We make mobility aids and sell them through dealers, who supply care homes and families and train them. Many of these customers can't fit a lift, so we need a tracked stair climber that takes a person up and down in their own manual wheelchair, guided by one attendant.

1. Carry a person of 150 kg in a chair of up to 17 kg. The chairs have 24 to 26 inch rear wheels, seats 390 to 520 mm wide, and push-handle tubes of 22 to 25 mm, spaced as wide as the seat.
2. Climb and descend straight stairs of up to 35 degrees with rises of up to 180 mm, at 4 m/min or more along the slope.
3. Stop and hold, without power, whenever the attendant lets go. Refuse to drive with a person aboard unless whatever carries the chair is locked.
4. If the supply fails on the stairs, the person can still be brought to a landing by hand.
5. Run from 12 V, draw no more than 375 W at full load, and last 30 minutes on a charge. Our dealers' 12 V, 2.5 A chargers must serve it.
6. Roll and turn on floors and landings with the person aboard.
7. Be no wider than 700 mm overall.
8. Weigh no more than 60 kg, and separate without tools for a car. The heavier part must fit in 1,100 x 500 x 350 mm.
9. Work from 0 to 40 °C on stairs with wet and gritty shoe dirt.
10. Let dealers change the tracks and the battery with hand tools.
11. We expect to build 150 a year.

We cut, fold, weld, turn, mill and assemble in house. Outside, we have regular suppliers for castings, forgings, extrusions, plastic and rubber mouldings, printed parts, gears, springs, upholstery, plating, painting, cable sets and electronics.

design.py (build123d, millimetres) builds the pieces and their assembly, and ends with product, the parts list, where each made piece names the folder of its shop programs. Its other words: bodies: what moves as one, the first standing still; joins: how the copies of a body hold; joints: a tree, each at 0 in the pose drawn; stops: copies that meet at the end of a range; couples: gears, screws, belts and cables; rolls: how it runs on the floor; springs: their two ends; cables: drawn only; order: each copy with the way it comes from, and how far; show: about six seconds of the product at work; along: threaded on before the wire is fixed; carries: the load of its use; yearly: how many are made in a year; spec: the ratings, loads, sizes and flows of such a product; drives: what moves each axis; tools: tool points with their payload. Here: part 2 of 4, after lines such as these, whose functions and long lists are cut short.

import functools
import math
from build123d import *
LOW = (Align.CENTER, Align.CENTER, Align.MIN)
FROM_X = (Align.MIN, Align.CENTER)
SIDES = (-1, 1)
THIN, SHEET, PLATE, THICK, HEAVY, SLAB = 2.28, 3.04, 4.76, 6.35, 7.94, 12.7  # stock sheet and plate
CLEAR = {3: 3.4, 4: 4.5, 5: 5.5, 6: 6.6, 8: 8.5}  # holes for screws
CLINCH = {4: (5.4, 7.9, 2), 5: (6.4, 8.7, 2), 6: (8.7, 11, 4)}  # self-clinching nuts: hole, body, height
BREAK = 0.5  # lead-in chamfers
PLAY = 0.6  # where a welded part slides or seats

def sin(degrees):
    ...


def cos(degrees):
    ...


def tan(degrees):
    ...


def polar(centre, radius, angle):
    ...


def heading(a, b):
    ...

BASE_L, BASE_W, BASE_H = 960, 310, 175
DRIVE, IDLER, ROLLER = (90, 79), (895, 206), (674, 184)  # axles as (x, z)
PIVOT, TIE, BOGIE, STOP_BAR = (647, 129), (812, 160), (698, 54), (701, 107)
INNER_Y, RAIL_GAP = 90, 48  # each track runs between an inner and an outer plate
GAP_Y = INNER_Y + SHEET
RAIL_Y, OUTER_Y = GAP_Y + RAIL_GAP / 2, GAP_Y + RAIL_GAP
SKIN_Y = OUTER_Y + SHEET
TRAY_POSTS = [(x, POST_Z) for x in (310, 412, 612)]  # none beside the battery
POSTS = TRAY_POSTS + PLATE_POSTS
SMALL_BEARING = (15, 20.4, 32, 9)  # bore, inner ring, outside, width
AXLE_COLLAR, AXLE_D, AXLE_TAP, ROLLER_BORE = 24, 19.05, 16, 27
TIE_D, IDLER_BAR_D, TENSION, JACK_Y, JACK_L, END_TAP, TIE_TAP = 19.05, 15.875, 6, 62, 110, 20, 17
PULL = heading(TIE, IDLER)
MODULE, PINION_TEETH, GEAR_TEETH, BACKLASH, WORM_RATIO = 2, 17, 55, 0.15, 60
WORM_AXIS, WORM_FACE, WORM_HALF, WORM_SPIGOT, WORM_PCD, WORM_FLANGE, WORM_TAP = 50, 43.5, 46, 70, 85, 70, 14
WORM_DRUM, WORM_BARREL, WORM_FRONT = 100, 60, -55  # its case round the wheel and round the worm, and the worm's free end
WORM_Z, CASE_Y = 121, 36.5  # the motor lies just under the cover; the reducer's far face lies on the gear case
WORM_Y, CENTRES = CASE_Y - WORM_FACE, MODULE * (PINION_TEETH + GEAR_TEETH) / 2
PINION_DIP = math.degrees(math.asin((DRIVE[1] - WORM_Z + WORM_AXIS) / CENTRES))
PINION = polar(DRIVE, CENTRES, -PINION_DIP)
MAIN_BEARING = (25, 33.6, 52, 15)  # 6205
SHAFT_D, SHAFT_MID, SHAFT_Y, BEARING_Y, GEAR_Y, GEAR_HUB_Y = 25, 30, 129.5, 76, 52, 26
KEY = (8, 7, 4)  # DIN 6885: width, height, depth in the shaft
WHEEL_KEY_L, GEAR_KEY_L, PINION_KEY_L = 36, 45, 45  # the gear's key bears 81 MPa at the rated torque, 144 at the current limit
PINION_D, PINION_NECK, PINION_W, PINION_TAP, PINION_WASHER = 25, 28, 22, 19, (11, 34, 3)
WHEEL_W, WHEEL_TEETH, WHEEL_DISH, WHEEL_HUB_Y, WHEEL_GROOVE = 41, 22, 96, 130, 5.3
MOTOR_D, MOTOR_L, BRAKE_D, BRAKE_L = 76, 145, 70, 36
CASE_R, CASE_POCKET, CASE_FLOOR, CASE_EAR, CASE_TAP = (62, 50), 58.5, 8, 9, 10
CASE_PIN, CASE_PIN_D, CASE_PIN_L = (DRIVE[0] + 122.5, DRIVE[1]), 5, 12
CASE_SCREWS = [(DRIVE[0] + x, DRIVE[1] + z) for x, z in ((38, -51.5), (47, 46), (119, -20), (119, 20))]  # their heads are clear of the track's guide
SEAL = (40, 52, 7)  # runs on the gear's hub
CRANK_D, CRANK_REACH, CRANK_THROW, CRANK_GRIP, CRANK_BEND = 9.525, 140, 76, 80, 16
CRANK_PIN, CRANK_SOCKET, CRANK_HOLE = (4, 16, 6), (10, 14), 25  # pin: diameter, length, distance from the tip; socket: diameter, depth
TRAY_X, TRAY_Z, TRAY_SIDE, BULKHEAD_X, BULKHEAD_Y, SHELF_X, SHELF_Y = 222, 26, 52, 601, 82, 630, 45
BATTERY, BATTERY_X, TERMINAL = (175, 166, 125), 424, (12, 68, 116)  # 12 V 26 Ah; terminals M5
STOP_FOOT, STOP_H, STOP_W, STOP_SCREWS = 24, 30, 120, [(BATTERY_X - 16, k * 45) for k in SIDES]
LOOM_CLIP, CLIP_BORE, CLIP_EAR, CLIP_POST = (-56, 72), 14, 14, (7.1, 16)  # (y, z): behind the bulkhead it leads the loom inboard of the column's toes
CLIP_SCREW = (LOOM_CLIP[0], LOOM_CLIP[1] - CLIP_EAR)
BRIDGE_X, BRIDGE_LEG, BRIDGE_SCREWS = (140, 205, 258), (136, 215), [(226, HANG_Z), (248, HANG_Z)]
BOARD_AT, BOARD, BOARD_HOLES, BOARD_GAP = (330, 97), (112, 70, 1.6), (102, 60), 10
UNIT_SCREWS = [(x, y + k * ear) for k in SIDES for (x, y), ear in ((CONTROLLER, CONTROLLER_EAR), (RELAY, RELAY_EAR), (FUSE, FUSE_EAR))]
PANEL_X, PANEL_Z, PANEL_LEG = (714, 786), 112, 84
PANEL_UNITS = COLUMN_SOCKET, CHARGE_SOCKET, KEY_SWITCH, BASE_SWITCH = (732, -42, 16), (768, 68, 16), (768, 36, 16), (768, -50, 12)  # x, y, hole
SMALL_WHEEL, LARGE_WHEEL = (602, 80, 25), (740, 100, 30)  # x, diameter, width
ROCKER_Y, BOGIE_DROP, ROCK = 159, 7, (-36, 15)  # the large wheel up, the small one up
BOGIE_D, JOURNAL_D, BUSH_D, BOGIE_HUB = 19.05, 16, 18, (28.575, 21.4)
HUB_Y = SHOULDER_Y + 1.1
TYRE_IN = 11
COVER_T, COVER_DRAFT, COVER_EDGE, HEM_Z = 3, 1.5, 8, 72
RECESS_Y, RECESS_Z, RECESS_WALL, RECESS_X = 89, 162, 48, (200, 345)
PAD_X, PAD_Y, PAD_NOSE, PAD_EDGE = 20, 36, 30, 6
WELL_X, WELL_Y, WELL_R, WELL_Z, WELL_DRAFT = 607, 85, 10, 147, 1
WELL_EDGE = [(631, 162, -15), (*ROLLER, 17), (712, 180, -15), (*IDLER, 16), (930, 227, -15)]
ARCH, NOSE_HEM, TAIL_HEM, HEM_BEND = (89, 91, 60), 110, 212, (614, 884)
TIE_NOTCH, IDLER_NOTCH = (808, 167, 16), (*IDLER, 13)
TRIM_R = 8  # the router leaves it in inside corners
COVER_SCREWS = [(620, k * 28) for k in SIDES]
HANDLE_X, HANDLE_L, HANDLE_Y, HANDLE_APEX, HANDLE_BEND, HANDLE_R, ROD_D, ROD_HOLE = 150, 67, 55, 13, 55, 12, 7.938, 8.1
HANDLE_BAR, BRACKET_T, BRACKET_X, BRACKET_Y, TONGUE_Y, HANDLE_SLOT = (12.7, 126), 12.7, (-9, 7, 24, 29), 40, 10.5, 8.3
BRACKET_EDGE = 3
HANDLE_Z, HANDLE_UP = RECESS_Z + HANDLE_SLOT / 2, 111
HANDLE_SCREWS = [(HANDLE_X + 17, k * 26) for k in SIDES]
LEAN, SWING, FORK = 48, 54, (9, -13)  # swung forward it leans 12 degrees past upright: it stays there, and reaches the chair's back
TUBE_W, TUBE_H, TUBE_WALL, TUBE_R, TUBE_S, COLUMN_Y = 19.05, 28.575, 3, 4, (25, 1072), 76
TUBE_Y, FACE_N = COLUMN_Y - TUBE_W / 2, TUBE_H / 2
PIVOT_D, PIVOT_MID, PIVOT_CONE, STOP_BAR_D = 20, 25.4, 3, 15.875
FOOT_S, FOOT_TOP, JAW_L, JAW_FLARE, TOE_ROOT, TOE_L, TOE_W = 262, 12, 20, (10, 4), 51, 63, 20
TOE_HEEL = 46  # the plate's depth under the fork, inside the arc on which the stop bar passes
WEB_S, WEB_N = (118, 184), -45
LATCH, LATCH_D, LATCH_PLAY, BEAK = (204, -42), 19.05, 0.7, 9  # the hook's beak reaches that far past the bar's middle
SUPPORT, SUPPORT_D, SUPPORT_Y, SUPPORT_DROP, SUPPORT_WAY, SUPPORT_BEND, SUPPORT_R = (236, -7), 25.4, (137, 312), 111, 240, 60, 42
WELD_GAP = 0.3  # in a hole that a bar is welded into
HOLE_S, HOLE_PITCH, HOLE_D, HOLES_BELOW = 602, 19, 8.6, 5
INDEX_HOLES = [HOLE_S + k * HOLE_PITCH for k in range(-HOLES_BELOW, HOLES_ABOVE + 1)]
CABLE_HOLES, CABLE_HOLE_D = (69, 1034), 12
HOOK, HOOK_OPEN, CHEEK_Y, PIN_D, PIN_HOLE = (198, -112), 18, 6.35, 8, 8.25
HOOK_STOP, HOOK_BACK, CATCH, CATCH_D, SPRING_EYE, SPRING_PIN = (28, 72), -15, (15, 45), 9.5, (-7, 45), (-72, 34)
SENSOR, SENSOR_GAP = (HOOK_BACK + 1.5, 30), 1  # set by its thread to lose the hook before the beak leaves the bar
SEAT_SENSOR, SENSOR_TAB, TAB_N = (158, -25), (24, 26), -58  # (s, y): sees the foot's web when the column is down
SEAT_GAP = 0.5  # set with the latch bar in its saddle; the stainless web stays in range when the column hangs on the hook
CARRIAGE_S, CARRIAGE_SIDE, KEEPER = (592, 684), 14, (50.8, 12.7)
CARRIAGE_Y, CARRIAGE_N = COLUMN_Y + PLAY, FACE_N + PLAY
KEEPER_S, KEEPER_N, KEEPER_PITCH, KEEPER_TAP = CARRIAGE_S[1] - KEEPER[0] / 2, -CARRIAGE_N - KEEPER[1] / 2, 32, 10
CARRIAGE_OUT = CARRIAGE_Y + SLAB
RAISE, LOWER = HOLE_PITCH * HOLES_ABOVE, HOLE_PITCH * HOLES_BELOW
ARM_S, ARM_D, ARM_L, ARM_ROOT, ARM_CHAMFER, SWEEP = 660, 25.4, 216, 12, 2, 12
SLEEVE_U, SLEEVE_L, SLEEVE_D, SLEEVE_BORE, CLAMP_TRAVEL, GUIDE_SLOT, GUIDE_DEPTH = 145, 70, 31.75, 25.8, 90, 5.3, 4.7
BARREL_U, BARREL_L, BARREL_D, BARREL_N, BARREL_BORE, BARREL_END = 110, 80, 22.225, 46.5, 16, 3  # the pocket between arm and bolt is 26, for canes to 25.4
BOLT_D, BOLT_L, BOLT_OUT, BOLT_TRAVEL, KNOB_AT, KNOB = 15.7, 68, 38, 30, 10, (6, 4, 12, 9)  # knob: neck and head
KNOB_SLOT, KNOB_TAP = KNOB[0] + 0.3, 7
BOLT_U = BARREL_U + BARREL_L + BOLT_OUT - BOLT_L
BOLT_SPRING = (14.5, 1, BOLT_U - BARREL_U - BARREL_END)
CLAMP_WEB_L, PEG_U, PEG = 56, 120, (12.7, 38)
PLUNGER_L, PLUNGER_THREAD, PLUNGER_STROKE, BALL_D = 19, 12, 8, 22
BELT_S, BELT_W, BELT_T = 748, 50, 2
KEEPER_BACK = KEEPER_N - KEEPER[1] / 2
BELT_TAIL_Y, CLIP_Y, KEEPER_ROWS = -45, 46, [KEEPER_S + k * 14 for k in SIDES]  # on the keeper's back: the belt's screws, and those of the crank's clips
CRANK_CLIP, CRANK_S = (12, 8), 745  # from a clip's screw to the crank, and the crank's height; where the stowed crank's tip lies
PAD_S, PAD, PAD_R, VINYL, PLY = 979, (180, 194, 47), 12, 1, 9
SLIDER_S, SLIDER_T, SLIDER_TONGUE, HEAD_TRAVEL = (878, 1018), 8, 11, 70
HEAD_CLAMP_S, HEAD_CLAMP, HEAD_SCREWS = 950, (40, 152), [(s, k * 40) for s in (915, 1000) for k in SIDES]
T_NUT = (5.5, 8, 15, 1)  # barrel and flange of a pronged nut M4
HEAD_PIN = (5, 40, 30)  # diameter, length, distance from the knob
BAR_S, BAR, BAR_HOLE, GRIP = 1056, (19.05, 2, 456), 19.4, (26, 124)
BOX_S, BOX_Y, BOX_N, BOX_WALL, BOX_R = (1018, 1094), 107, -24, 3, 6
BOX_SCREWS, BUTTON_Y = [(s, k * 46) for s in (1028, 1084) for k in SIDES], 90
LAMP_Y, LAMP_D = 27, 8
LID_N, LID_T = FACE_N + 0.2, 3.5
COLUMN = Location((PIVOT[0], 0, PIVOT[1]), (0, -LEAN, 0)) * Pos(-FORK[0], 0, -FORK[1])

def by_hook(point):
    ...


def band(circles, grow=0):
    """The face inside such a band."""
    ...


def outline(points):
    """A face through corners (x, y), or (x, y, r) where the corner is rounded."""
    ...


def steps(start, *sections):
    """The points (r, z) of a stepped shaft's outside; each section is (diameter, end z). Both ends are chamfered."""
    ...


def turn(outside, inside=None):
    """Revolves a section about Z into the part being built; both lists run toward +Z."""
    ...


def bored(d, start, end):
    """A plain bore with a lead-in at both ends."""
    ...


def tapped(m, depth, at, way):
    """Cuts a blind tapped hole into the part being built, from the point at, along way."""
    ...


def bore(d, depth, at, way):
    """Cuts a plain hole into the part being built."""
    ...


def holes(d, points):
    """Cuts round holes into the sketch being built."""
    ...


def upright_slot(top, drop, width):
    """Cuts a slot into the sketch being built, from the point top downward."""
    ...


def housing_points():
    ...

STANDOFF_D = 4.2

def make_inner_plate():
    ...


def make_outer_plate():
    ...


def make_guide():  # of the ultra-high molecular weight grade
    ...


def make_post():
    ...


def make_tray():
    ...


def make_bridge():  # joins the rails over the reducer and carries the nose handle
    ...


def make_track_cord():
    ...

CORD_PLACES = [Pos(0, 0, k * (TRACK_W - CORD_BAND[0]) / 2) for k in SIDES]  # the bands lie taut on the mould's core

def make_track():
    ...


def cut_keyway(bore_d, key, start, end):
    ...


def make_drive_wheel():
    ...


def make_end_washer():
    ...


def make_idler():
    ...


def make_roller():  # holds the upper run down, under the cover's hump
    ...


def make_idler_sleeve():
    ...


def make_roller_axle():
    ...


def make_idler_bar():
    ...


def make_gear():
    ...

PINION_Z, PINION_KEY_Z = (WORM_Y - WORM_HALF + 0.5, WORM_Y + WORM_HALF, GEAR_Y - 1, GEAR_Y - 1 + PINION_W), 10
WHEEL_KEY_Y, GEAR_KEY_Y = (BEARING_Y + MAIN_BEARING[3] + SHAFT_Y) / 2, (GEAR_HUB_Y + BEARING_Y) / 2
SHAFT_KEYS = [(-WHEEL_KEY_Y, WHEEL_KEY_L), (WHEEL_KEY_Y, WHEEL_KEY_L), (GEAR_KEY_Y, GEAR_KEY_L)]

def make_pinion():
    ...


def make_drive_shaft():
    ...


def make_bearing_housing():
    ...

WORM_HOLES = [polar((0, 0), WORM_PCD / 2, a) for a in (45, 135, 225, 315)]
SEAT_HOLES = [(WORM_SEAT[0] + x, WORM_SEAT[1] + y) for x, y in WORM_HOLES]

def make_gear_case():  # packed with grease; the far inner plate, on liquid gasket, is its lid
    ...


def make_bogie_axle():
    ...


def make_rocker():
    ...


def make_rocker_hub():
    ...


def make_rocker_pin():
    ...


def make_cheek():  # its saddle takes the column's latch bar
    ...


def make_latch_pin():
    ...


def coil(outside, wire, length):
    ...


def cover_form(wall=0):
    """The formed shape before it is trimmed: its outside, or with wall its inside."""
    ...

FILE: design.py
def hem_scrap():
    """What is trimmed off below the sides' lower edge."""
    with BuildSketch() as scrap:
        Polygon((-20, 0), (BASE_L + 20, 0), (BASE_L + 20, TAIL_HEM), (HEM_BEND[1], TAIL_HEM), (HEM_BEND[0], HEM_Z), (ARCH[0], HEM_Z), (ARCH[0], NOSE_HEM), (-20, NOSE_HEM), align=None)
        with Locations(ARCH[:2]):
            Rectangle(2 * ARCH[2], 2 * ARCH[2], align=(Align.CENTER, Align.MAX))
        for x, z, r in (ARCH, TIE_NOTCH, IDLER_NOTCH):
            with Locations((x, z)):
                Circle(r)
    return scrap.sketch


def well_floor(grow=0):
    """All that lies below the lower edge of the column opening's walls."""
    return band([(WELL_X - 20, WELL_Z - 5, 5), *WELL_EDGE, (BASE_L + 30, TAIL_HEM - 5, 5), (BASE_L + 30, 20, 5), (WELL_X - 20, 20, 5)], grow)


def cover_tab():  # is screwed to the tray
    wide = SHELF_Y + TRIM_R + 1
    with BuildPart() as tab:
        with BuildSketch(Plane.XZ):
            add(outline([(WELL_X - 1, WELL_Z), (SHELF_X, WELL_Z), (SHELF_X, WELL_Z + COVER_T), (WELL_X - 0.1, WELL_Z + COVER_T, 2.5), (WELL_X - 0.2, WELL_Z + 9), (WELL_X - 1, WELL_Z + 9)]))
        extrude(amount=wide, both=True)
        with BuildSketch(Plane.XY.offset(WELL_Z)):
            half = [(WELL_X - 1, wide), (WELL_X, wide), (WELL_X, SHELF_Y, TRIM_R), (SHELF_X, SHELF_Y, TRIM_R)]
            add(outline(half + [(x, -y, *r) for x, y, *r in half[::-1]]))
            holes(CLEAR[5], COVER_SCREWS)
        extrude(amount=10, mode=Mode.INTERSECT)
    return tab.part


def make_cover():
    with BuildPart() as part:
        add(cover_form())
        add(cover_form(COVER_T), mode=Mode.SUBTRACT)
        extrude(Plane.XZ * well_floor(), amount=WELL_Y + 10, both=True, mode=Mode.SUBTRACT)
        extrude(Plane.XZ * hem_scrap(), amount=BASE_W, both=True, mode=Mode.SUBTRACT)
        add(cover_tab())
        for x, y in HANDLE_SCREWS:
            bore(CLEAR[6], 2 * COVER_T, (x, y, RECESS_Z + 1), (0, 0, -1))
        bore(CRANK_HOLE, PAD_X + PAD_NOSE, (0, WORM_Y, WORM_Z), (1, 0, 0))  # on the worm's axis
    return part.part


HANDLE_NECK = (HANDLE_Y - HANDLE_APEX) / tan(HANDLE_BEND)
HANDLE_ROD_L = HANDLE_L + HANDLE_BAR[0] / 2 - 1


def make_handle_bail():
    with BuildPart() as part:
        with BuildLine() as rod:
            half = [(-HANDLE_ROD_L, HANDLE_Y), (-HANDLE_NECK, HANDLE_Y), (0, HANDLE_APEX)]
            FilletPolyline(*half, *[(x, -y) for x, y in half[::-1]], radius=HANDLE_R)
        with BuildSketch(Plane((-HANDLE_ROD_L, HANDLE_Y, 0), z_dir=(1, 0, 0))) as section:
            Circle(ROD_D / 2)
        sweep(section.sketch, rod.line)
    return part.part


def make_handle_bar():
    with BuildPart() as part:
        turn(steps(-HANDLE_BAR[1] / 2, (HANDLE_BAR[0], HANDLE_BAR[1] / 2)))
        for k in SIDES:
            bore(ROD_HOLE, 2 * HANDLE_BAR[0], (-HANDLE_BAR[0], 0, k * HANDLE_Y), (1, 0, 0))
    return part.part


def bracket_outline():
    tongue, front, corner, back = BRACKET_X
    half = [(tongue, TONGUE_Y, 4), (front, TONGUE_Y, 3.5), (front, BRACKET_Y, 5), (corner, BRACKET_Y, 8), (back, 14, 40)]
    return outline(half + [(x, -y, r) for x, y, r in half[::-1]])


def make_handle_bracket():
    with BuildPart() as part:
        with BuildSketch():
            add(bracket_outline())
            holes(CLEAR[6], [(x - HANDLE_X, y) for x, y in HANDLE_SCREWS])
        extrude(amount=BRACKET_T)
        fillet(part.faces().sort_by(Axis.Z)[-1].outer_wire().edges(), BRACKET_EDGE)
        Box(HANDLE_SLOT, 2 * BRACKET_Y, HANDLE_SLOT, align=LOW, mode=Mode.SUBTRACT)
    return part.part


# ---------------------------------------------------------------- column; its pieces lie along X = s, with Z = n
def column_tube(side):
    """A tube with the carriage's holes in its outer side and the handlebar's hole through its top."""
    with BuildSketch(Plane.YZ.offset(TUBE_S[0])) as section:
        RectangleRounded(TUBE_W, TUBE_H, TUBE_R)
        RectangleRounded(TUBE_W - 2 * TUBE_WALL, TUBE_H - 2 * TUBE_WALL, TUBE_R - TUBE_WALL, mode=Mode.SUBTRACT)
    with BuildPart() as part:
        extrude(section.sketch, amount=TUBE_S[1] - TUBE_S[0])
        for s in INDEX_HOLES:
            bore(HOLE_D, TUBE_W, (s, 0, 0), (0, side, 0))
        bore(BAR_HOLE, 2 * TUBE_W, (BAR_S, -TUBE_W, 0), (0, 1, 0))
    return part.part


def make_cable_tube():
    with BuildPart() as part:
        add(column_tube(-1))
        for s in CABLE_HOLES:
            bore(CABLE_HOLE_D, TUBE_W, (s, 0, 0), (0, 1, 0))
    return part.part


STOP_HEAD = 7
STOP_SCREW_S = [CARRIAGE_S[1] - KEEPER[0] - LOWER - STOP_HEAD / 2, CARRIAGE_S[1] + RAISE + STOP_HEAD / 2, HEAD_CLAMP_S - HEAD_CLAMP[0] / 2 - HEAD_TRAVEL - STOP_HEAD / 2]


def make_stop_tube():
    with BuildPart() as part:
        add(column_tube(1))
        for s in STOP_SCREW_S:
            bore(4, TUBE_H, (s, 0, 0), (0, 0, -1))
    return part.part


def make_foot_plate():
    toe = heading(PIVOT, STOP_BAR) - LEAN - SWING - math.degrees(math.asin(STOP_BAR_D / 2 / math.dist(PIVOT, STOP_BAR)))
    (s, n), jaw, tip = FORK, (PIVOT_D + PLAY) / 2, polar(FORK, TOE_L, toe)
    mouth, throat, flare = s - JAW_L, s - JAW_L + JAW_FLARE[0], jaw + JAW_FLARE[1]
    with BuildPart() as part:
        with BuildSketch():
            add(outline([(mouth, n + flare, 2), (mouth, FOOT_TOP, 6), (FOOT_S, FOOT_TOP, 4), (FOOT_S, -FACE_N - 4, 10), (LATCH[0] + 10, LATCH[1] - 18, 16), (WEB_S[0] - 10, WEB_N - 6, 40),
                         (s, n - TOE_HEEL, 40), (*polar(FORK, TOE_ROOT, toe), 9), (*tip, 2), (*polar(tip, TOE_W, toe - 90), 5), (mouth - 8, n - flare, 4), (throat, n - jaw), (s, n - jaw), (s, n + jaw), (throat, n + jaw)]))
            holes(2 * jaw, [FORK])
            holes(LATCH_D + WELD_GAP, [LATCH])
            holes(SUPPORT_D + WELD_GAP, [SUPPORT])
        extrude(amount=THICK)
    return part.part


def make_foot_web():  # welded on both faces, it carries the support arms' bending across the column
    with BuildPart() as part:
        with BuildSketch():
            Rectangle(WEB_S[1] - WEB_S[0], 2 * COLUMN_Y, align=FROM_X)
        extrude(amount=SLAB)
    return part.part


LATCH_L = 2 * (COLUMN_Y + THICK - 1)


def make_latch_bar():
    with BuildPart() as part:
        Cylinder(LATCH_D / 2, LATCH_L)
    return part.part


SUPPORT_RUN = (SUPPORT_Y[0] - COLUMN_Y, SUPPORT_DROP / tan(SUPPORT_BEND), SUPPORT_Y[1] - COLUMN_Y)


def make_support_arm():  # solid bar, through the foot plate and against the tube; 750 N at its tip give 107 MPa
    first, slant, end = SUPPORT_RUN
    with BuildPart() as part:
        with BuildLine() as line:
            FilletPolyline((0, 0), (first, 0), (first + slant, SUPPORT_DROP), (end, SUPPORT_DROP), radius=SUPPORT_R)
        with BuildSketch(Plane.YZ) as section:
            Circle(SUPPORT_D / 2)
        sweep(section.sketch, line.line)
    return part.part


def pipe(d, wall, start, end):
    with Locations((0, 0, start)):
        Cylinder(d / 2, end - start, align=LOW)
        Cylinder(d / 2 - wall, end - start, align=LOW, mode=Mode.SUBTRACT)


def make_handlebar():
    with BuildPart() as part:
        pipe(*BAR[:2], -BAR[2] / 2, BAR[2] / 2)
    return part.part


# ---------------------------------------------------------------- carriage and clamps
KEEPER_SCREWS = [KEEPER_S + k * KEEPER_PITCH / 2 for k in SIDES]


def make_carriage():
    with BuildPart() as part:
        with BuildSketch():
            with Locations((CARRIAGE_S[0], 0)):
                Rectangle(CARRIAGE_S[1] - CARRIAGE_S[0], 2 * CARRIAGE_Y, align=FROM_X)
        extrude(amount=SHEET)
    return part.part


def make_carriage_side():  # the wheelchair hangs on it, through a cross arm
    (start, end), top, low = CARRIAGE_S, CARRIAGE_N + SHEET, KEEPER_N - KEEPER[1] / 2 - 4
    with BuildPart() as part:
        with BuildSketch():
            add(outline([(start - 3, top, 3), (start - 3, -CARRIAGE_SIDE, 5), (end - KEEPER[0] - 14, -CARRIAGE_SIDE, 5), (end - KEEPER[0], low, 4), (end, low, 4), (end, top, 3)]))
            holes(12, [(HOLE_S, 0)])
            upright_slot((ARM_S, 0), SLAB * tan(SWEEP), ARM_D / cos(SWEEP) + WELD_GAP)  # the cross arm goes through it aslant
            holes(CLEAR[5], [(s, KEEPER_N) for s in KEEPER_SCREWS])
        extrude(amount=SLAB)
    return part.part


def make_keeper():
    with BuildPart() as part:
        Box(KEEPER[0], 2 * CARRIAGE_Y, KEEPER[1])
        for s in KEEPER_SCREWS:
            for k in SIDES:
                tapped(5, KEEPER_TAP, (s - KEEPER_S, k * CARRIAGE_Y, 0), (0, -k, 0))
        for s in KEEPER_ROWS:
            for m, y in ((6, BELT_TAIL_Y), (4, CLIP_Y)):
                bore(m, KEEPER[1], (s - KEEPER_S, y, -KEEPER[1] / 2), (0, 0, 1))
    return part.part


def make_cross_arm():  # solid bar along Z, with X toward the passenger
    with BuildPart() as part:
        turn([(ARM_D / 2, -ARM_ROOT - ARM_D), (ARM_D / 2, ARM_L - ARM_CHAMFER), (ARM_D / 2 - ARM_CHAMFER, ARM_L)])
        split(bisect_by=Plane((0, 0, -ARM_ROOT), z_dir=(-sin(SWEEP), 0, cos(SWEEP))), keep=Keep.TOP)
        with BuildSketch(Plane.YZ.offset(GUIDE_DEPTH - ARM_D / 2)):  # guides and stops the clamp
            with Locations((0, SLEEVE_U - CLAMP_TRAVEL / 2)):
                SlotCenterToCenter(CLAMP_TRAVEL, GUIDE_SLOT, rotation=90)
        extrude(amount=-ARM_D, mode=Mode.SUBTRACT)
    return part.part


def make_clamp_sleeve():  # a nut is welded over each hole
    with BuildPart() as part:
        turn(steps(-SLEEVE_L / 2, (SLEEVE_D, SLEEVE_L / 2)), bored(SLEEVE_BORE, -SLEEVE_L / 2, SLEEVE_L / 2))
        bore(CLEAR[5], SLEEVE_D, (0, 0, 0), (-1, 0, 0))
        bore(CLEAR[6], SLEEVE_D, (0, 0, 0), (0, 1, 0))
    return part.part


KNOB_Z = BOLT_U + KNOB_AT - BARREL_U


def make_clamp_barrel():
    with BuildPart() as part:
        turn(steps(0, (BARREL_D, BARREL_L)))
        bore(BARREL_BORE, BARREL_L, (0, 0, BARREL_END), (0, 0, 1))
        with BuildSketch(Plane.YZ):
            with Locations((0, KNOB_Z - BOLT_TRAVEL / 2)):
                SlotCenterToCenter(BOLT_TRAVEL, KNOB_SLOT, rotation=90)
        extrude(amount=BARREL_D, mode=Mode.SUBTRACT)
    return part.part


CLAMP_WEB_H = BARREL_N - (BARREL_D + SLEEVE_D) / 2


def make_clamp_web():
    with BuildPart() as part:
        with BuildSketch():
            Rectangle(CLAMP_WEB_L, CLAMP_WEB_H)
        extrude(amount=PLATE)
    return part.part


def make_clamp_peg():
    with BuildPart() as part:
        Cylinder(PEG[0] / 2, PEG[1], align=LOW)
    return part.part


def bolt_outside():
    r = BOLT_D / 2
    return [(r - BREAK, 0), (r, BREAK), (r, BOLT_L - 2), (r - 2, BOLT_L)]


def make_clamp_bolt():
    with BuildPart() as part:
        turn(bolt_outside())
        tapped(5, KNOB_TAP, (BOLT_D / 2, 0, KNOB_AT), (-1, 0, 0))
    return part.part


def make_bolt_spring():
    return coil(*BOLT_SPRING)


# ---------------------------------------------------------------- headrest and controls
def make_slider():  # z = 0 lies on the tubes
    with BuildPart() as part:
        with Locations((SLIDER_S[0], 0, 0)):
            Box(SLIDER_S[1] - SLIDER_S[0], 2 * COLUMN_Y, SLIDER_T, align=(Align.MIN, Align.CENTER, Align.MIN))
            Box(SLIDER_S[1] - SLIDER_S[0], 2 * (COLUMN_Y - TUBE_W - PLAY), SLIDER_TONGUE, align=(Align.MIN, Align.CENTER, Align.MAX))
        bore(8, SLIDER_T + SLIDER_TONGUE, (HEAD_CLAMP_S, 0, SLIDER_T), (0, 0, -1))
        bore(HEAD_PIN[0], SLIDER_T + SLIDER_TONGUE, (HEAD_CLAMP_S, HEAD_PIN[2], SLIDER_T), (0, 0, -1))
        for s, y in HEAD_SCREWS:
            bore(CLEAR[4], SLIDER_T + SLIDER_TONGUE, (s, y, SLIDER_T), (0, 0, -1))
    return part.part


def make_head_clamp():
    with BuildPart() as part:
        with BuildSketch():
            RectangleRounded(*HEAD_CLAMP, 3)
            holes(CLEAR[8], [(0, 0)])
            holes(HEAD_PIN[0] + PLAY, [(0, HEAD_PIN[2])])
        extrude(amount=THICK)
    return part.part


def cushion(inset, start):
    """The headrest's rounded block, less inset all round, from that height."""
    with BuildPart() as part:
        with BuildSketch(Plane.XY.offset(start)):
            RectangleRounded(PAD[0] - 2 * inset, PAD[1] - 2 * inset, PAD_R + 2 - inset)
        extrude(amount=PAD[2] - inset - start)
        fillet(part.edges().group_by(Axis.Z)[-1], PAD_R - inset)
    return part.part


def make_head_board():
    with BuildPart() as part:
        with BuildSketch():
            RectangleRounded(PAD[0] - 2 * VINYL, PAD[1] - 2 * VINYL, PAD_R + 2 - VINYL)
            holes(T_NUT[0], [(s - PAD_S, y) for s, y in HEAD_SCREWS])
        extrude(amount=PLY)
    return part.part


def make_head_foam():
    with BuildPart() as part:
        add(cushion(VINYL, PLY))
        for s, y in HEAD_SCREWS:
            bore(T_NUT[2] + 1, T_NUT[3], (s - PAD_S, y, PLY), (0, 0, 1))
    return part.part


def make_head_cover():
    with BuildPart() as part:
        add(cushion(0, 0))
        add(cushion(VINYL, -1), mode=Mode.SUBTRACT)
    return part.part


def box_plan(inset=0):
    with BuildSketch() as plan:
        with Locations((BOX_S[0] + inset, 0)):
            RectangleRounded(BOX_S[1] - BOX_S[0] - 2 * inset, 2 * (BOX_Y - inset), BOX_R - inset, align=FROM_X)
    return plan.sketch


def make_control_box():
    with BuildPart() as part:
        extrude(Pos(0, 0, BOX_N) * box_plan(), amount=LID_N - BOX_N)
        fillet(part.edges().group_by(Axis.Z)[0], BOX_WALL)
        extrude(Pos(0, 0, BOX_N + BOX_WALL) * box_plan(BOX_WALL), amount=LID_N - BOX_N, mode=Mode.SUBTRACT)
        with Locations(*[(s, y, BOX_N + 1) for s, y in BOX_SCREWS]):
            Cylinder(4.5, LID_N - BOX_N - 1, align=LOW)
        for s, y in BOX_SCREWS:
            bore(2.8, 16, (s, y, LID_N), (0, 0, -1))
        with Locations(*[(BOX_S[0], k * TUBE_Y, -LID_N) for k in SIDES]):
            Box(4 * BOX_WALL, TUBE_W + 2 * PLAY, 2 * LID_N, align=LOW, mode=Mode.SUBTRACT)
        with BuildSketch(Plane.XZ):
            with Locations((BAR_S, LID_N)):
                SlotCenterToCenter(2 * LID_N, BAR_HOLE, rotation=90)
        extrude(amount=BOX_Y, both=True, mode=Mode.SUBTRACT)
        for y in (-BUTTON_Y, 0, BUTTON_Y):
            bore(16.2, BOX_WALL, (BOX_S[1], y, 0), (-1, 0, 0))
        bore(LAMP_D + 0.2, BOX_WALL, (BOX_S[1], LAMP_Y, 0), (-1, 0, 0))
    return part.part


def make_control_lid():
    with BuildPart() as part:
        extrude(Pos(0, 0, LID_N) * box_plan(), amount=LID_T)
        fillet(part.edges().group_by(Axis.Z)[-1], 2)
        with Locations(*[(BAR_S, k * (BOX_Y - BOX_WALL / 2), 3) for k in SIDES]):
            Box(BAR_HOLE - PLAY, BOX_WALL, LID_N - 3, align=LOW)
        bore(BAR_HOLE, 2 * BOX_Y, (BAR_S, -BOX_Y, 0), (0, 1, 0))
        for s, y in BOX_SCREWS:
            bore(3.8, LID_T, (s, y, LID_N), (0, 0, 1))
    return part.part


# ---------------------------------------------------------------- standard parts
SCREW_HEADS = {"ISO7380": {3: (5.7, 1.65, 2), 4: (7.6, 2.2, 2.5), 5: (9.5, 2.75, 3), 6: (10.5, 3.3, 4), 8: (14, 4.4, 5), 10: (17.5, 5.5, 6)},
               "ISO4762": {4: (7, 4, 3), 5: (8.5, 5, 4), 6: (10, 6, 5), 8: (13, 8, 6)}}
NUT_H = {5: 4.7, 6: 5.2}  # ISO 4032


def hexagon(across, start, end, mode=Mode.ADD):
    add(Solid.extrude(outline([polar((0, 0), across / 2 / cos(30), a) for a in range(0, 360, 60)]).moved(Pos(0, 0, start)), (0, 0, end - start)), mode=mode)


def screw(standard, m, length):
    d, h, key = SCREW_HEADS[standard][m]
    with BuildPart() as part:
        crown = [(d / 2, 0.2 * h), (0.4 * d, 0.65 * h), (0.24 * d, h)] if standard == "ISO7380" else [(d / 2, 0.9 * h), (0.45 * d, h)]
        turn([(m / 2 - 0.5, -length), (m / 2, 0.5 - length), (m / 2, 0), (d / 2, 0), *crown])
        hexagon(key, 0.45 * h, h, Mode.SUBTRACT)
    return part.part


def hex_bolt(m, across, height, length):
    with BuildPart() as part:
        turn(steps(-length, (m, 1)))
        hexagon(across, 0, height)
    return part.part


def tapping_screw(d, length):
    with BuildPart() as part:
        turn([(0.1 * d, -length), (d / 2, 0.8 * d - length), (d / 2, 0), (0.94 * d, 0), (0.94 * d, 0.48 * d), (0.64 * d, 0.83 * d)])
    return part.part


def nut(m, across, height):
    with BuildPart() as part:
        hexagon(across, 0, height)
        bore(m, height, (0, 0, 0), (0, 0, 1))
    return part.part


def ring(inside, outside, height):
    with BuildPart() as part:
        pipe(outside, (outside - inside) / 2, 0, height)
    return part.part


def turned(outside, inside=None):
    with BuildPart() as part:
        turn(outside, inside)
    return part.part


def straight(d, start, end):
    return [(d / 2, start), (d / 2, end)]


def parallel_key(key, length):  # DIN 6885 A; lies on the shaft's axis as its seat does
    with BuildPart() as part:
        with BuildSketch(Plane.YZ):
            SlotOverall(length, key[0], rotation=90)
        extrude(amount=key[1])
    return part.part


def make_e_clip():
    with BuildPart() as part:
        pipe(12, 3, 0, 0.7)
        Box(7, 5.3, 0.7, align=(Align.MIN, Align.CENTER, Align.MIN), mode=Mode.SUBTRACT)
    return part.part


# ---------------------------------------------------------------- bought units: the gearmotor has X toward its motor and Y along its output
MOTOR_END = WORM_FLANGE + MOTOR_L
MOTOR_STUDS = [(WORM_FLANGE + 112, WORM_AXIS + k * 8) for k in SIDES]


def on_worm(*sections, mode=Mode.ADD):
    """Round lengths (diameter, from x, to x) on the worm's axis."""
    for d, start, end in sections:
        add(Solid.make_cylinder(d / 2, end - start, Plane((start, 0, WORM_AXIS), z_dir=(1, 0, 0))), mode=mode)


def on_output(*sections, mode=Mode.ADD):
    """Round lengths (diameter, half length) on the output's axis."""
    for d, half in sections:
        add(Solid.make_cylinder(d / 2, 2 * half, Plane((0, -half, 0), z_dir=(0, 1, 0))), mode=mode)


def make_worm_box():
    with BuildPart() as part:
        with BuildSketch(Plane.XZ):
            with Locations((0, WORM_AXIS / 2)):
                Rectangle(WORM_DRUM - 4, WORM_AXIS)
        extrude(amount=WORM_BARREL / 2 - 4, both=True)
        on_output((WORM_DRUM, WORM_FACE), (WORM_SPIGOT, WORM_HALF))
        on_worm((WORM_BARREL, WORM_FRONT, WORM_FLANGE), (MOTOR_D, WORM_FLANGE - 8, WORM_FLANGE))
        on_output((86, 16), (40.1, WORM_HALF), mode=Mode.SUBTRACT)
        on_worm((28, -36, 36), (15.1, WORM_FRONT, WORM_FLANGE), (22, WORM_FRONT, WORM_FRONT + 12), mode=Mode.SUBTRACT)
        for x, z in WORM_HOLES:
            bore(8, WORM_TAP, (x, WORM_FACE, z), (0, -1, 0))
    return part.part


def make_motor_stator():
    with BuildPart() as part:
        on_worm((MOTOR_D, WORM_FLANGE, MOTOR_END))
        on_worm((53, WORM_FLANGE + 12, MOTOR_END - 12), (15.1, WORM_FLANGE, MOTOR_END), mode=Mode.SUBTRACT)
        with Locations((MOTOR_STUDS[0][0], MOTOR_D / 2 - 2, WORM_AXIS)):
            Box(24, 12, 34)
        for x, z in MOTOR_STUDS:
            add(Solid.make_cylinder(3, 9, Plane((x, MOTOR_D / 2 + 4, z), z_dir=(0, 1, 0))))
    return part.part


def make_brake():
    with BuildPart() as part:
        on_worm((BRAKE_D, MOTOR_END, MOTOR_END + BRAKE_L))
        on_worm((56, MOTOR_END, MOTOR_END + 8), (16, MOTOR_END, MOTOR_END + 16), mode=Mode.SUBTRACT)
    return part.part


def make_motor_rotor():  # worm, armature, commutator and brake disc on one shaft; its sunk front end has a slotted socket for the crank
    front = WORM_FRONT + 1
    with BuildPart() as part:
        on_worm((15, front, MOTOR_END + 12), (21, -30, 30), (52, WORM_FLANGE + 20, WORM_FLANGE + 100), (28, WORM_FLANGE + 104, MOTOR_END - 18), (54, MOTOR_END + 0.3, MOTOR_END + 7.7))
        on_worm((CRANK_SOCKET[0], front, front + CRANK_SOCKET[1]), mode=Mode.SUBTRACT)
        with Locations((front, 0, WORM_AXIS)):
            Box(2 * (CRANK_SOCKET[1] - CRANK_PIN[2]) + CRANK_PIN[0], CRANK_PIN[1], CRANK_PIN[0] + PLAY, mode=Mode.SUBTRACT)
    return part.part


def make_worm_wheel():  # along Z
    with BuildPart() as part:
        turn(steps(-WORM_HALF, (40, -15.8), (50, -12), (78, 12), (50, 15.8), (40, WORM_HALF)), straight(PINION_D, -WORM_HALF, WORM_HALF))
        cut_keyway(PINION_D, KEY, -WORM_HALF, WORM_HALF)
    return part.part


def make_battery():
    (length, width, height), (x, y, z) = BATTERY, TERMINAL
    with BuildPart() as part:
        Box(length, width, height, align=(Align.MIN, Align.CENTER, Align.MIN))
        fillet(part.edges().filter_by(Axis.Z), 4)
        with Locations(*[(x, k * y, z) for k in SIDES]):
            Box(2 * x + 2, 32, height - z, align=LOW, mode=Mode.SUBTRACT)
            Cylinder(7, height - z, align=LOW)
    return part.part


def floor_unit(body, ears, studs):
    """A block on a foot with two screw holes, and its terminal studs."""
    with BuildPart() as part:
        with BuildSketch():
            SlotCenterToCenter(2 * math.hypot(*ears), 10, rotation=heading((0, 0), ears))
            holes(CLEAR[4], [ears, (-ears[0], -ears[1])])
        extrude(amount=3)
        Box(*body, align=LOW)
        with Locations(*[(x, y, body[2]) for x, y in studs]):
            Cylinder(3, 10, align=LOW)
    return part.part


CONTROLLER_BODY, RELAY_BODY, FUSE_BODY = (60, 100, 34), (32, 32, 36), (22, 42, 16)
CONTROLLER_STUDS, RELAY_STUDS, FUSE_STUDS = [(18, 44), (18, 22), (-18, 44), (-18, 22)], [(9, 0), (-9, 0)], [(0, 13), (0, -13), (0, 0)]


def clip(bore_d, wall, height, ear, width, mouth=0):
    """A ring along X, with its centre that high over z = 0 and ear aside of its screw; a mouth opens it at the top."""
    with BuildPart() as part:
        with BuildSketch(Plane.YZ):
            with Locations((-ear, height)):
                Circle(bore_d / 2 + wall)
            Polygon((-ear - 3, 0), (width / 2, 0), (width / 2, wall), (3 - ear, wall), (3 - ear, height), (-ear - 3, height), align=None)
            holes(bore_d, [(-ear, height)])
            if mouth:
                with Locations((-ear, height + bore_d / 2)):
                    Rectangle(mouth, bore_d, mode=Mode.SUBTRACT)
        extrude(amount=width / 2, both=True)
        bore(CLEAR[4], wall, (0, 0, 0), (0, 0, 1))
    return part.part


def spring_pin(d, length):  # ISO 8752, as it sits in its hole
    return ring(0.6 * d, d + 0.08, length)


def panel_unit(d, behind, *head):
    """A switch, lamp or socket in a round hole: its threaded body behind the panel's face, and its head in front as (r, z)."""
    return turned([(d / 2, -behind), (d / 2, 0), *head])


def make_column_socket():
    with BuildPart() as part:
        turn([(8, -18), (8, 0), (10.5, 0), (10.5, 2), (8, 2), (8, 8)])
        bore(12, 7, (0, 0, 8), (0, 0, -1))
    return part.part


def make_key_switch():
    with BuildPart() as part:
        turn([(8, -26), (8, 0), (10, 0), (10, 3), (8, 4)])
        with Locations((0, 0, 4)):
            Box(18, 2.5, 20, align=LOW)
    return part.part


def side_wheel(d, width):
    """Tyre, dished thread guards and hub; z = 0 lies against the rocker."""
    r, a, b = d / 2, TYRE_IN, TYRE_IN + width
    with BuildPart() as part:
        with BuildSketch(Plane.XZ):
            add(outline([(6.1, a - 4.8), (12, a - 4.8), (14, a + 1), (r - 13, a + 1), (r - 11, a + 3), (r - 9, a + 3), (r - 8, a), (r, a, 6), (r, b, 6), (r - 8, b), (r - 9, b - 3), (r - 11, b - 3),
                         (r - 13, b - 0.5), (r - 18, b - 0.5), (r - 20, b - 3), (14, b - 3), (12, b - 1.4), (6.1, b - 1.4)]))
        revolve(axis=Axis.Z)
    return part.part


def wheel_tube(width):
    return turned(steps(0, (22, TYRE_IN - 5), (12, TYRE_IN + width - 1)), straight(8.2, 0, TYRE_IN + width - 1))


def make_plunger_body():  # its thread ends at z = 0
    with BuildPart() as part:
        turn([(6, -PLUNGER_THREAD), (6, 0), (5.5, 4), (5.5, PLUNGER_L)])
        hexagon(14, 0, 4)
        bore(8.1, PLUNGER_L + PLUNGER_THREAD, (0, 0, -PLUNGER_THREAD), (0, 0, 1))
    return part.part


def make_plunger_pin():
    with BuildPart() as part:
        tip = -PLUNGER_THREAD - PLUNGER_STROKE
        turn([(3.4, tip), (4, tip + 0.6), (4, PLUNGER_L), (5.5, PLUNGER_L), (5.5, PLUNGER_L + 8)])
        with Locations((0, 0, PLUNGER_L + BALL_D / 2 + 2)):
            Sphere(BALL_D / 2)
    return part.part


THUMB_L = 25


def make_thumb_screw():
    with BuildPart() as part:
        turn([(2.5, -THUMB_L), (3, 0.5 - THUMB_L), (3, 0), (6, 0), (6, 6)])
        with BuildSketch(Plane.XY.offset(3)):
            SlotOverall(28, 9)
        extrude(amount=9)
    return part.part

def make_wing_nut():
    with BuildPart() as part:
        Cone(6, 4.8, 7.8, align=LOW)
        with BuildSketch(Plane.XZ):
            Polygon((-5, 2.8), (5, 2.8), (15, 13.8), (10, 15.6), (4, 7.8), (-4, 7.8), (-10, 15.6), (-15, 13.8), align=None)
        extrude(amount=1.2, both=True)
        bore(6, 16, (0, 0, 0), (0, 0, 1))
    return part.part


STAR_L = 40


def make_star_knob():
    with BuildPart() as part:
        turn([(3.5, -STAR_L), (4, 0.5 - STAR_L), (4, 0), (9, 0), (9, 12), (20, 16), (20, 25), (17, 27)])
        with BuildSketch(Plane.XY.offset(10)):
            with PolarLocations(23, 6):
                Circle(7)
        extrude(amount=20, mode=Mode.SUBTRACT)
    return part.part


STRETCH = 0.97  # the bore of a rubber sleeve, as a share of what it grips


def make_grip():
    r, length = GRIP[0] / 2, GRIP[1]
    return turned([(r + 1.5, 0), (r + 1.5, 4), (r - 0.5, 7), (r + 0.5, length / 2), (r - 0.5, length - 10), (r + 1, length - 6), (r + 1, length - 1), (r - 1, length)],
                  [(STRETCH * BAR[0] / 2, 0), (STRETCH * BAR[0] / 2, length - 4), (0, length - 4), (0, length)])


def cap(d, outside, length, top):
    """A soft cap on the end z = 0 of a rod."""
    return turned([(outside / 2, -length), (outside / 2, 0), (outside / 2 - 0.7 * top, top)], [(STRETCH * d / 2, -length), (STRETCH * d / 2, 0), (0, 0), (0, top)])


def clinch_nut(m):
    hole, body, height = CLINCH[m]
    return turned([*straight(hole, -0.9, 0), *straight(body, 0, height)], straight(m, -0.9, height))


BUCKLE_AT, BUCKLE_TURN = (618, 52), 25
BELT_N, BELT_BACK = CARRIAGE_N + 2 * BELT_T, -FACE_N - 5


def make_belt():
    half, top = CARRIAGE_Y + BELT_T, CARRIAGE_N + BELT_T
    with BuildPart() as part:
        with BuildSketch(Plane.YZ.offset(BELT_S)):
            with Locations((0, (CARRIAGE_N + BELT_BACK) / 2)):
                RectangleRounded(2 * half, CARRIAGE_N - BELT_BACK + 2 * BELT_T, TUBE_R + BELT_T)
                RectangleRounded(2 * CARRIAGE_Y, CARRIAGE_N - BELT_BACK, TUBE_R, mode=Mode.SUBTRACT)
        extrude(amount=BELT_W)
        with BuildSketch(Plane.XZ.offset(-BELT_TAIL_Y)):  # its tail is screwed to the keeper
            tail = [(CARRIAGE_S[1] - KEEPER[0], KEEPER_BACK), (CARRIAGE_S[1], KEEPER_BACK), (BELT_S, BELT_BACK - 1), (BELT_S + 10, BELT_BACK - 1)]
            add(outline(tail + [(s, n - BELT_T) for s, n in tail[::-1]]))
        extrude(amount=BELT_W / 2, both=True)
        with BuildSketch(Plane.XY.offset(top - 0.5)):  # second turn
            Polygon((BELT_S + 20, COLUMN_Y - 4), (BELT_S - 26, COLUMN_Y - 4), (BELT_S - 58, -30), (BELT_S - 12, -COLUMN_Y + 4), (BELT_S + 10, -COLUMN_Y + 4), (BELT_S - 8, -20), align=None)
        extrude(amount=BELT_N - top + 0.6)
        with BuildSketch(Plane.XY.offset(BELT_N)):  # the run to the buckle
            Polygon((BELT_S + 22, -half), (BELT_S - 48, -half), (BUCKLE_AT[0] - 12, BUCKLE_AT[1] - 36), (BUCKLE_AT[0] + 22, BUCKLE_AT[1]), align=None)
        extrude(amount=BELT_T)
        with BuildSketch(Plane.YZ.offset(BELT_S - 48)):  # it turns down over the near tube
            add(outline([(-half + 2, BELT_N + BELT_T), (-half - BELT_T - 1, BELT_N + BELT_T, 4), (-half - BELT_T - 5, -32), (-half - 5, -32), (-half - 1, BELT_N, 2), (-half + 2, BELT_N)]))
        extrude(amount=BELT_W + 20)
        with BuildSketch(Plane((*BUCKLE_AT, 0), x_dir=(cos(BUCKLE_TURN), sin(BUCKLE_TURN), 0), z_dir=(sin(BUCKLE_TURN), -cos(BUCKLE_TURN), 0))):  # the loose end stands up in a loop
            loop = [(46, BELT_N + 34, 22), (66, BELT_N + 14, 14), (12, BELT_N + 14, 14)]
            add(band(loop))
            add(band(loop, -BELT_T), mode=Mode.SUBTRACT)
        extrude(amount=BELT_W / 2 - 4, both=True)
        for s in KEEPER_ROWS:
            bore(CLEAR[6], BELT_T, (s, BELT_TAIL_Y, KEEPER_BACK), (0, 0, -1))
    return part.part


def make_buckle():
    with BuildPart() as part:
        with BuildSketch():
            RectangleRounded(44, 40, 6)
        extrude(amount=16)
        chamfer(part.edges().group_by(Axis.Z)[-1], 2)
        with Locations((-6, 0, 14)):
            Box(18, 26, 2, align=LOW, mode=Mode.SUBTRACT)
    return part.part


# ---------------------------------------------------------------- places
def upright(y):
    """For a plate drawn in (x, z) or (s, n): its face z = 0 lies at y, and its thickness runs toward -y."""
    return Location(Plane((0, y, 0), x_dir=(1, 0, 0), z_dir=(0, -1, 0)))


def plate(side, inner, t):
    return upright(inner + t if side > 0 else -inner)


def out(side, at, y, way=1):
    """On the axle through at, y from the middle, with Z pointing outward, or inward if way is -1."""
    return Location(Plane((at[0], side * y, at[1]), x_dir=(1, 0, 0), z_dir=(0, side * way, 0)))


def facing(at, way):
    return Location(Plane(at, z_dir=way))


def spot(place, *point):
    return [round(v, 3) for v in (place * Pos(*point)).position]


def way(place, *direction):
    return [round(v, 5) for v in (place * Pos(*direction)).position - place.position]


def arm(side):
    """A cross arm's frame: Z along it, X toward the passenger."""
    return COLUMN * Location(Plane((ARM_S, side * CARRIAGE_OUT, 0), x_dir=(0, -side * sin(SWEEP), cos(SWEEP)), z_dir=(0, side * cos(SWEEP), sin(SWEEP))))


def on_clamp(side, u, n, s, toward):
    """A place on a clamp, with Z pointing up the column (1) or down it (-1)."""
    return arm(side) * Location(Plane((n, side * s, u), x_dir=(0, 0, 1), z_dir=(0, side * toward, 0)))


def support(side):
    return COLUMN * Location(Plane((SUPPORT[0], side * COLUMN_Y, SUPPORT[1]), x_dir=(0, side, 0), z_dir=Vector(0, side, 0).cross(Vector(cos(SUPPORT_WAY), 0, sin(SUPPORT_WAY)))))


def behind_keeper(s, y, off=0):
    """A place on the keeper's back, with Z pointing away from it and X down the column."""
    return COLUMN * Location(Plane((s, y, KEEPER_BACK - off), x_dir=(-1, 0, 0), z_dir=(0, 0, -1)))


GEARMOTOR, CASE_AT = Pos(PINION[0], WORM_Y, PINION[1]), out(1, DRIVE, CASE_Y)
PINION_AT = out(1, PINION, 0) * Rot(0, 0, PINION_DIP * (1 + GEAR_TEETH / PINION_TEETH))  # in mesh with the gear
HOOK_AT = COLUMN * Pos(HOOK[0], 0, HOOK[1])
JACK = Location(Plane((IDLER[0], 0, IDLER[1]), x_dir=(cos(PULL), 0, sin(PULL)), z_dir=(0, 1, 0)))
JACK_HEAD = JACK_L - math.dist(TIE, IDLER) + TIE_D / 2
HANDLE = Pos(HANDLE_X, 0, HANDLE_Z) * Rot(0, math.degrees(math.asin((HANDLE_BAR[0] - HANDLE_SLOT) / 2 / HANDLE_L)), 0)
BOARD_PLACE = Location(Plane((BOARD_AT[0], -GAP_Y + BOARD_GAP, BOARD_AT[1]), x_dir=(1, 0, 0), z_dir=(0, 1, 0)))
SPRING_WAY = heading(SPRING_PIN, SPRING_EYE)
SPRING_START = polar(SPRING_PIN, PIN_D / 2 + 0.35, SPRING_WAY)
PLUNGERS = [*(COLUMN * out(k, (HOLE_S, 0), CARRIAGE_OUT) for k in SIDES), COLUMN * out(1, by_hook(CATCH), CHEEK_Y + PLUNGER_THREAD)]
ROLLER_SEATS = [out(k, at, RAIL_Y) * Pos(0, 0, z) for at in (IDLER, ROLLER) for k in SIDES for z in (-AXLE_COLLAR / 2 - SMALL_BEARING[3], AXLE_COLLAR / 2)]
WHEEL_Y = ROCKER_Y + HEAVY
WHEEL_AT = [(x, d / 2) for x, d, _ in (SMALL_WHEEL, LARGE_WHEEL)]
BOX_TOP = [COLUMN * facing((BOX_S[1], y, 0), (1, 0, 0)) for y in (0, -BUTTON_Y, BUTTON_Y)]
PANEL_HOLES = [Pos(x, y, PANEL_Z) for x, y, _ in PANEL_UNITS]
PAD_AT = COLUMN * Pos(PAD_S, 0, FACE_N + SLIDER_T)
SENSORS, SENSOR_L = [COLUMN * out(-1, by_hook(SENSOR), THICK / 2 + SENSOR_GAP), COLUMN * facing((*SEAT_SENSOR, WEB_N - SEAT_GAP), (0, 0, -1))], 30
SENSOR_NUTS = [COLUMN * out(-1, by_hook(SENSOR), CHEEK_Y + PLATE), COLUMN * facing((*SEAT_SENSOR, TAB_N - PLATE), (0, 0, -1))]
BELT_ANCHORS, CRANK_CLIPS = [behind_keeper(s, BELT_TAIL_Y, BELT_T) for s in KEEPER_ROWS], [behind_keeper(s, CLIP_Y) for s in KEEPER_ROWS]
CRANK_STOWED = behind_keeper(CRANK_S, CLIP_Y - CRANK_CLIP[0], CRANK_CLIP[1]) * Rot(180, 0, 0)
CLIP_WALL = 1.5
LOOM_CLIP_AT = Location(Plane((BULKHEAD_X + CLIP_POST[1], *CLIP_SCREW), x_dir=(0, -1, 0), z_dir=(1, 0, 0)))
LAMP_AT = COLUMN * facing((BOX_S[1], LAMP_Y, 0), (1, 0, 0))
BUCKLE_PLACE = COLUMN * Pos(BUCKLE_AT[0] + 28 * cos(BUCKLE_TURN), BUCKLE_AT[1] + 28 * sin(BUCKLE_TURN), BELT_N + BELT_T) * Rot(0, 0, BUCKLE_TURN)

if __name__ == "__main__":
    inner_plate, outer_plate, guide, post, track = make_inner_plate(), make_outer_plate(), make_guide(), make_post(), make_track()
    drive_wheel, end_washer, housing, idler, roller = make_drive_wheel(), make_end_washer(), make_bearing_housing(), make_idler(), make_roller()
    idler_sleeve, roller_axle, rocker, rocker_hub, rocker_pin = make_idler_sleeve(), make_roller_axle(), make_rocker(), make_rocker_hub(), make_rocker_pin()
    cheek, latch_pin, foot_plate, support_arm, cross_arm = make_cheek(), make_latch_pin(), make_foot_plate(), make_support_arm(), make_cross_arm()
    clamp_sleeve, clamp_barrel, clamp_web, clamp_peg = make_clamp_sleeve(), make_clamp_barrel(), make_clamp_web(), make_clamp_peg()
    clamp_bolt, bolt_spring, plunger_body, plunger_pin = make_clamp_bolt(), make_bolt_spring(), make_plunger_body(), make_plunger_pin()
    thumb_screw, wing_nut, grip, e_clip = make_thumb_screw(), make_wing_nut(), make_grip(), make_e_clip()
    main_inner, main_outer = (ring(*MAIN_BEARING[k:k + 2], MAIN_BEARING[3]) if k == 0 else ring(MAIN_BEARING[1] + 0.1, *MAIN_BEARING[2:]) for k in (0, 1))
    small_inner, small_outer = ring(*SMALL_BEARING[:2], SMALL_BEARING[3]), ring(SMALL_BEARING[1] + 0.1, *SMALL_BEARING[2:])
    small_wheel, large_wheel, small_tube, large_tube = side_wheel(*SMALL_WHEEL[1:]), side_wheel(*LARGE_WHEEL[1:]), wheel_tube(SMALL_WHEEL[2]), wheel_tube(LARGE_WHEEL[2])
    bush = turned([(12, -1), (12, 0), *straight(BUSH_D + 0.05, 0, 20)], straight(JOURNAL_D, -1, 20))
    wheel_key, washer, wide_washer, panel_nut = parallel_key(KEY, WHEEL_KEY_L), ring(8.4, 16, 1.6), ring(8.4, 24, 2), nut(16, 19, 3)
    clinch_m4, clinch_m5, clinch_m6, standoff = clinch_nut(4), clinch_nut(5), clinch_nut(6), ring(3, STANDOFF_D, BOARD_GAP)
    button, support_cap, peg_cap = panel_unit(16, 20, (9.5, 0), (9.5, 3), (7, 3), (7, 6)), cap(SUPPORT_D, SUPPORT_D + 2, 8, 1.5), cap(PEG[0], 22, PEG[1] - 2, 3)
    track_cord, carriage_side, sensor, sensor_nut, lock_washer = make_track_cord(), make_carriage_side(), turned(straight(8, 0, SENSOR_L)), nut(8, 13, 4), ring(8.7, 13.5, 2.5)
    bolt_knob = turned(steps(-6, (5, 0), (KNOB[0], KNOB[1]), (KNOB[2], KNOB[1] + KNOB[3])))
    grommet = turned([*straight(CABLE_HOLE_D + 4, -TUBE_WALL - 1.2, -TUBE_WALL), *straight(CABLE_HOLE_D, -TUBE_WALL, 0), *straight(CABLE_HOLE_D + 4, 0, 1.5)], straight(CABLE_HOLE_D - 3, -TUBE_WALL - 1.2, 1.5))
    crank_clip, hook_washer, belt_washer = clip(CRANK_D, CLIP_WALL, CRANK_CLIP[1], CRANK_CLIP[0], 10, mouth=CRANK_D - 1.2), ring(9, 28, 3), ring(6.4, 18, 1.6)
    m3x8, m4x8, m4x10, m5x8, m5x12, m5x20, m6x12, m6x16 = (screw("ISO7380", m, n) for m, n in ((3, 8), (4, 8), (4, 10), (5, 8), (5, 12), (5, 20), (6, 12), (6, 16)))
    m8x16, m8x20, m8x45, m8x50, m8x70 = (screw("ISO7380", m, n) for m, n in ((8, 16), (8, 20), (8, 45), (8, 50), (8, 70)))
    stop_screw, jack_screw, nut_m5, nut_m6 = screw("ISO4762", 4, 5), hex_bolt(6, 10, 4, JACK_L), nut(5, 8, NUT_H[5]), nut(6, 10, NUT_H[6])
    lid_screw, pad_screw, small_washer = tapping_screw(3.5, 16), screw("ISO7380", 4, 25), ring(4.3, 12, 1)
    t_nut = turned([*straight(T_NUT[0], -T_NUT[1], 0), *straight(T_NUT[2], 0, T_NUT[3])], straight(4, -T_NUT[1], T_NUT[3]))

    assembly = Compound(children=[
        *[plate(k, INNER_Y, SHEET) * inner_plate for k in SIDES],  # Inner plate
        *[plate(k, OUTER_Y, SHEET) * outer_plate for k in SIDES],  # Outer plate
        *[upright(k * RAIL_Y) * guide for k in SIDES],  # Track guide
        *[out(k, at, GAP_Y) * post for k in SIDES for at in POSTS],  # Post
        *[out(k, at, INNER_Y - THIN * (at in TRAY_POSTS), -1) * clinch_m6 for k in SIDES for at in POSTS],  # Post nut
        *[out(k, at, SKIN_Y) * m6x12 for k in SIDES for at in POSTS],  # Post screw
        Location() * make_tray(),  # Tray-1
        Location() * make_bridge(),  # Bridge-1
        *[facing((x, y, RECESS_Z - COVER_T - SHEET), (0, 0, -1)) * clinch_m6 for x, y in HANDLE_SCREWS],  # Handle nut
        *[out(k, at, GAP_Y) * m5x8 for k in SIDES for at in BRIDGE_SCREWS],  # Bridge screw
        *[out(k, at, INNER_Y - SHEET, -1) * clinch_m5 for k in SIDES for at in BRIDGE_SCREWS],  # Bridge nut
        *[facing((x, y, TRAY_Z), (0, 0, -1)) * clinch_m4 for x, y in UNIT_SCREWS + STOP_SCREWS],  # Floor nut
        *[facing((x, y, WELL_Z - THIN), (0, 0, -1)) * clinch_m4 for x, y in COVER_SCREWS],  # Cover nut
        *[upright(k * RAIL_Y) * track for k in SIDES],  # Track
        *[upright(k * RAIL_Y) * place * track_cord for k in SIDES for place in CORD_PLACES],  # Track cord
        out(1, DRIVE, 0) * make_drive_shaft(),  # Drive shaft-1
        *[out(k, DRIVE, BEARING_Y) * housing for k in SIDES],  # Bearing housing
        *[out(k, DRIVE, BEARING_Y) * main_inner for k in SIDES],  # Main bearing inner
        *[out(k, DRIVE, BEARING_Y) * main_outer for k in SIDES],  # Main bearing outer
        *[out(k, DRIVE, GAP_Y) * Pos(*at) * m5x12 for k in SIDES for at in housing_points()],  # Housing screw
        *[out(k, DRIVE, BEARING_Y + MAIN_BEARING[3]) * drive_wheel for k in SIDES],  # Drive wheel
        *[out(k, DRIVE, WHEEL_KEY_Y) * Pos(SHAFT_D / 2 - KEY[2], 0) * wheel_key for k in SIDES],  # Wheel key
        *[out(k, DRIVE, WHEEL_HUB_Y) * end_washer for k in SIDES],  # End washer
        *[out(k, DRIVE, WHEEL_HUB_Y + SHEET) * lock_washer for k in SIDES],  # Lock washer
        *[out(k, DRIVE, WHEEL_HUB_Y + SHEET + 2.5) * m8x20 for k in SIDES],  # Wheel screw
        out(1, DRIVE, GEAR_HUB_Y) * make_gear(),  # Gear-1
        out(1, DRIVE, SHAFT_KEYS[2][0]) * Pos(SHAFT_D / 2 - KEY[2], 0) * parallel_key(KEY, GEAR_KEY_L),  # Gear key-1
        CASE_AT * make_gear_case(),  # Gear case-1
        CASE_AT * ring(SEAL[0], SEAL[1] + 0.2, SEAL[2]),  # Shaft seal-1
        *[out(1, at, GAP_Y) * m5x12 for at in CASE_SCREWS],  # Case screw
        out(1, CASE_PIN, GAP_Y, -1) * spring_pin(CASE_PIN_D, CASE_PIN_L),  # Case pin-1
        PINION_AT * make_pinion(),  # Pinion-1
        PINION_AT * Pos(PINION_D / 2 - KEY[2], 0, PINION_KEY_Z) * parallel_key(KEY, PINION_KEY_L),  # Pinion key-1
        out(-1, PINION, WORM_HALF - WORM_Y) * ring(*PINION_WASHER),  # Pinion washer-1
        out(-1, PINION, WORM_HALF - WORM_Y + PINION_WASHER[2]) * screw("ISO7380", 10, 20),  # Pinion screw-1
        GEARMOTOR * make_worm_box(),  # Worm reducer-1
        PINION_AT * Pos(0, 0, WORM_Y) * make_worm_wheel(),  # Worm wheel-1
        GEARMOTOR * make_motor_stator(),  # Motor stator-1
        GEARMOTOR * make_motor_rotor(),  # Motor rotor-1
        GEARMOTOR * make_brake(),  # Motor brake-1
        *[CASE_AT * Pos(*at, CASE_FLOOR) * m8x20 for at in SEAT_HOLES],  # Reducer screw
        *[out(k, IDLER, RAIL_Y) * idler for k in SIDES],  # Idler
        *[out(k, ROLLER, RAIL_Y) * roller for k in SIDES],  # Hold-down roller
        *[place * small_inner for place in ROLLER_SEATS],  # Small bearing inner
        *[place * small_outer for place in ROLLER_SEATS],  # Small bearing outer
        *[out(k, at, RAIL_Y) * idler_sleeve for at in (IDLER, TIE) for k in SIDES],  # Axle sleeve
        *[out(k, at, SKIN_Y) * washer for at in (IDLER, TIE) for k in SIDES],  # Through washer
        *[out(k, at, SKIN_Y + 1.6) * m8x70 for at in (IDLER, TIE) for k in SIDES],  # Through screw
        *[out(k, ROLLER, RAIL_Y) * roller_axle for k in SIDES],  # Roller axle
        *[out(k, ROLLER, y, to) * m8x16 for k in SIDES for y, to in ((INNER_Y, -1), (SKIN_Y, 1))],  # Roller screw
        JACK * make_idler_bar(),  # Idler bar-1
        *[JACK * facing((JACK_HEAD, 0, k * JACK_Y), (1, 0, 0)) * jack_screw for k in SIDES],  # Tension screw
        *[JACK * facing((IDLER_BAR_D / 2, 0, k * JACK_Y), (1, 0, 0)) * nut_m6 for k in SIDES],  # Tension nut
        out(1, BOGIE, 0) * make_bogie_axle(),  # Bogie axle-1
        *[Pos(BOGIE[0], 0, BOGIE[1]) * plate(k, ROCKER_Y, HEAVY) * rocker for k in SIDES],  # Rocker
        *[out(k, BOGIE, HUB_Y) * rocker_hub for k in SIDES],  # Rocker hub
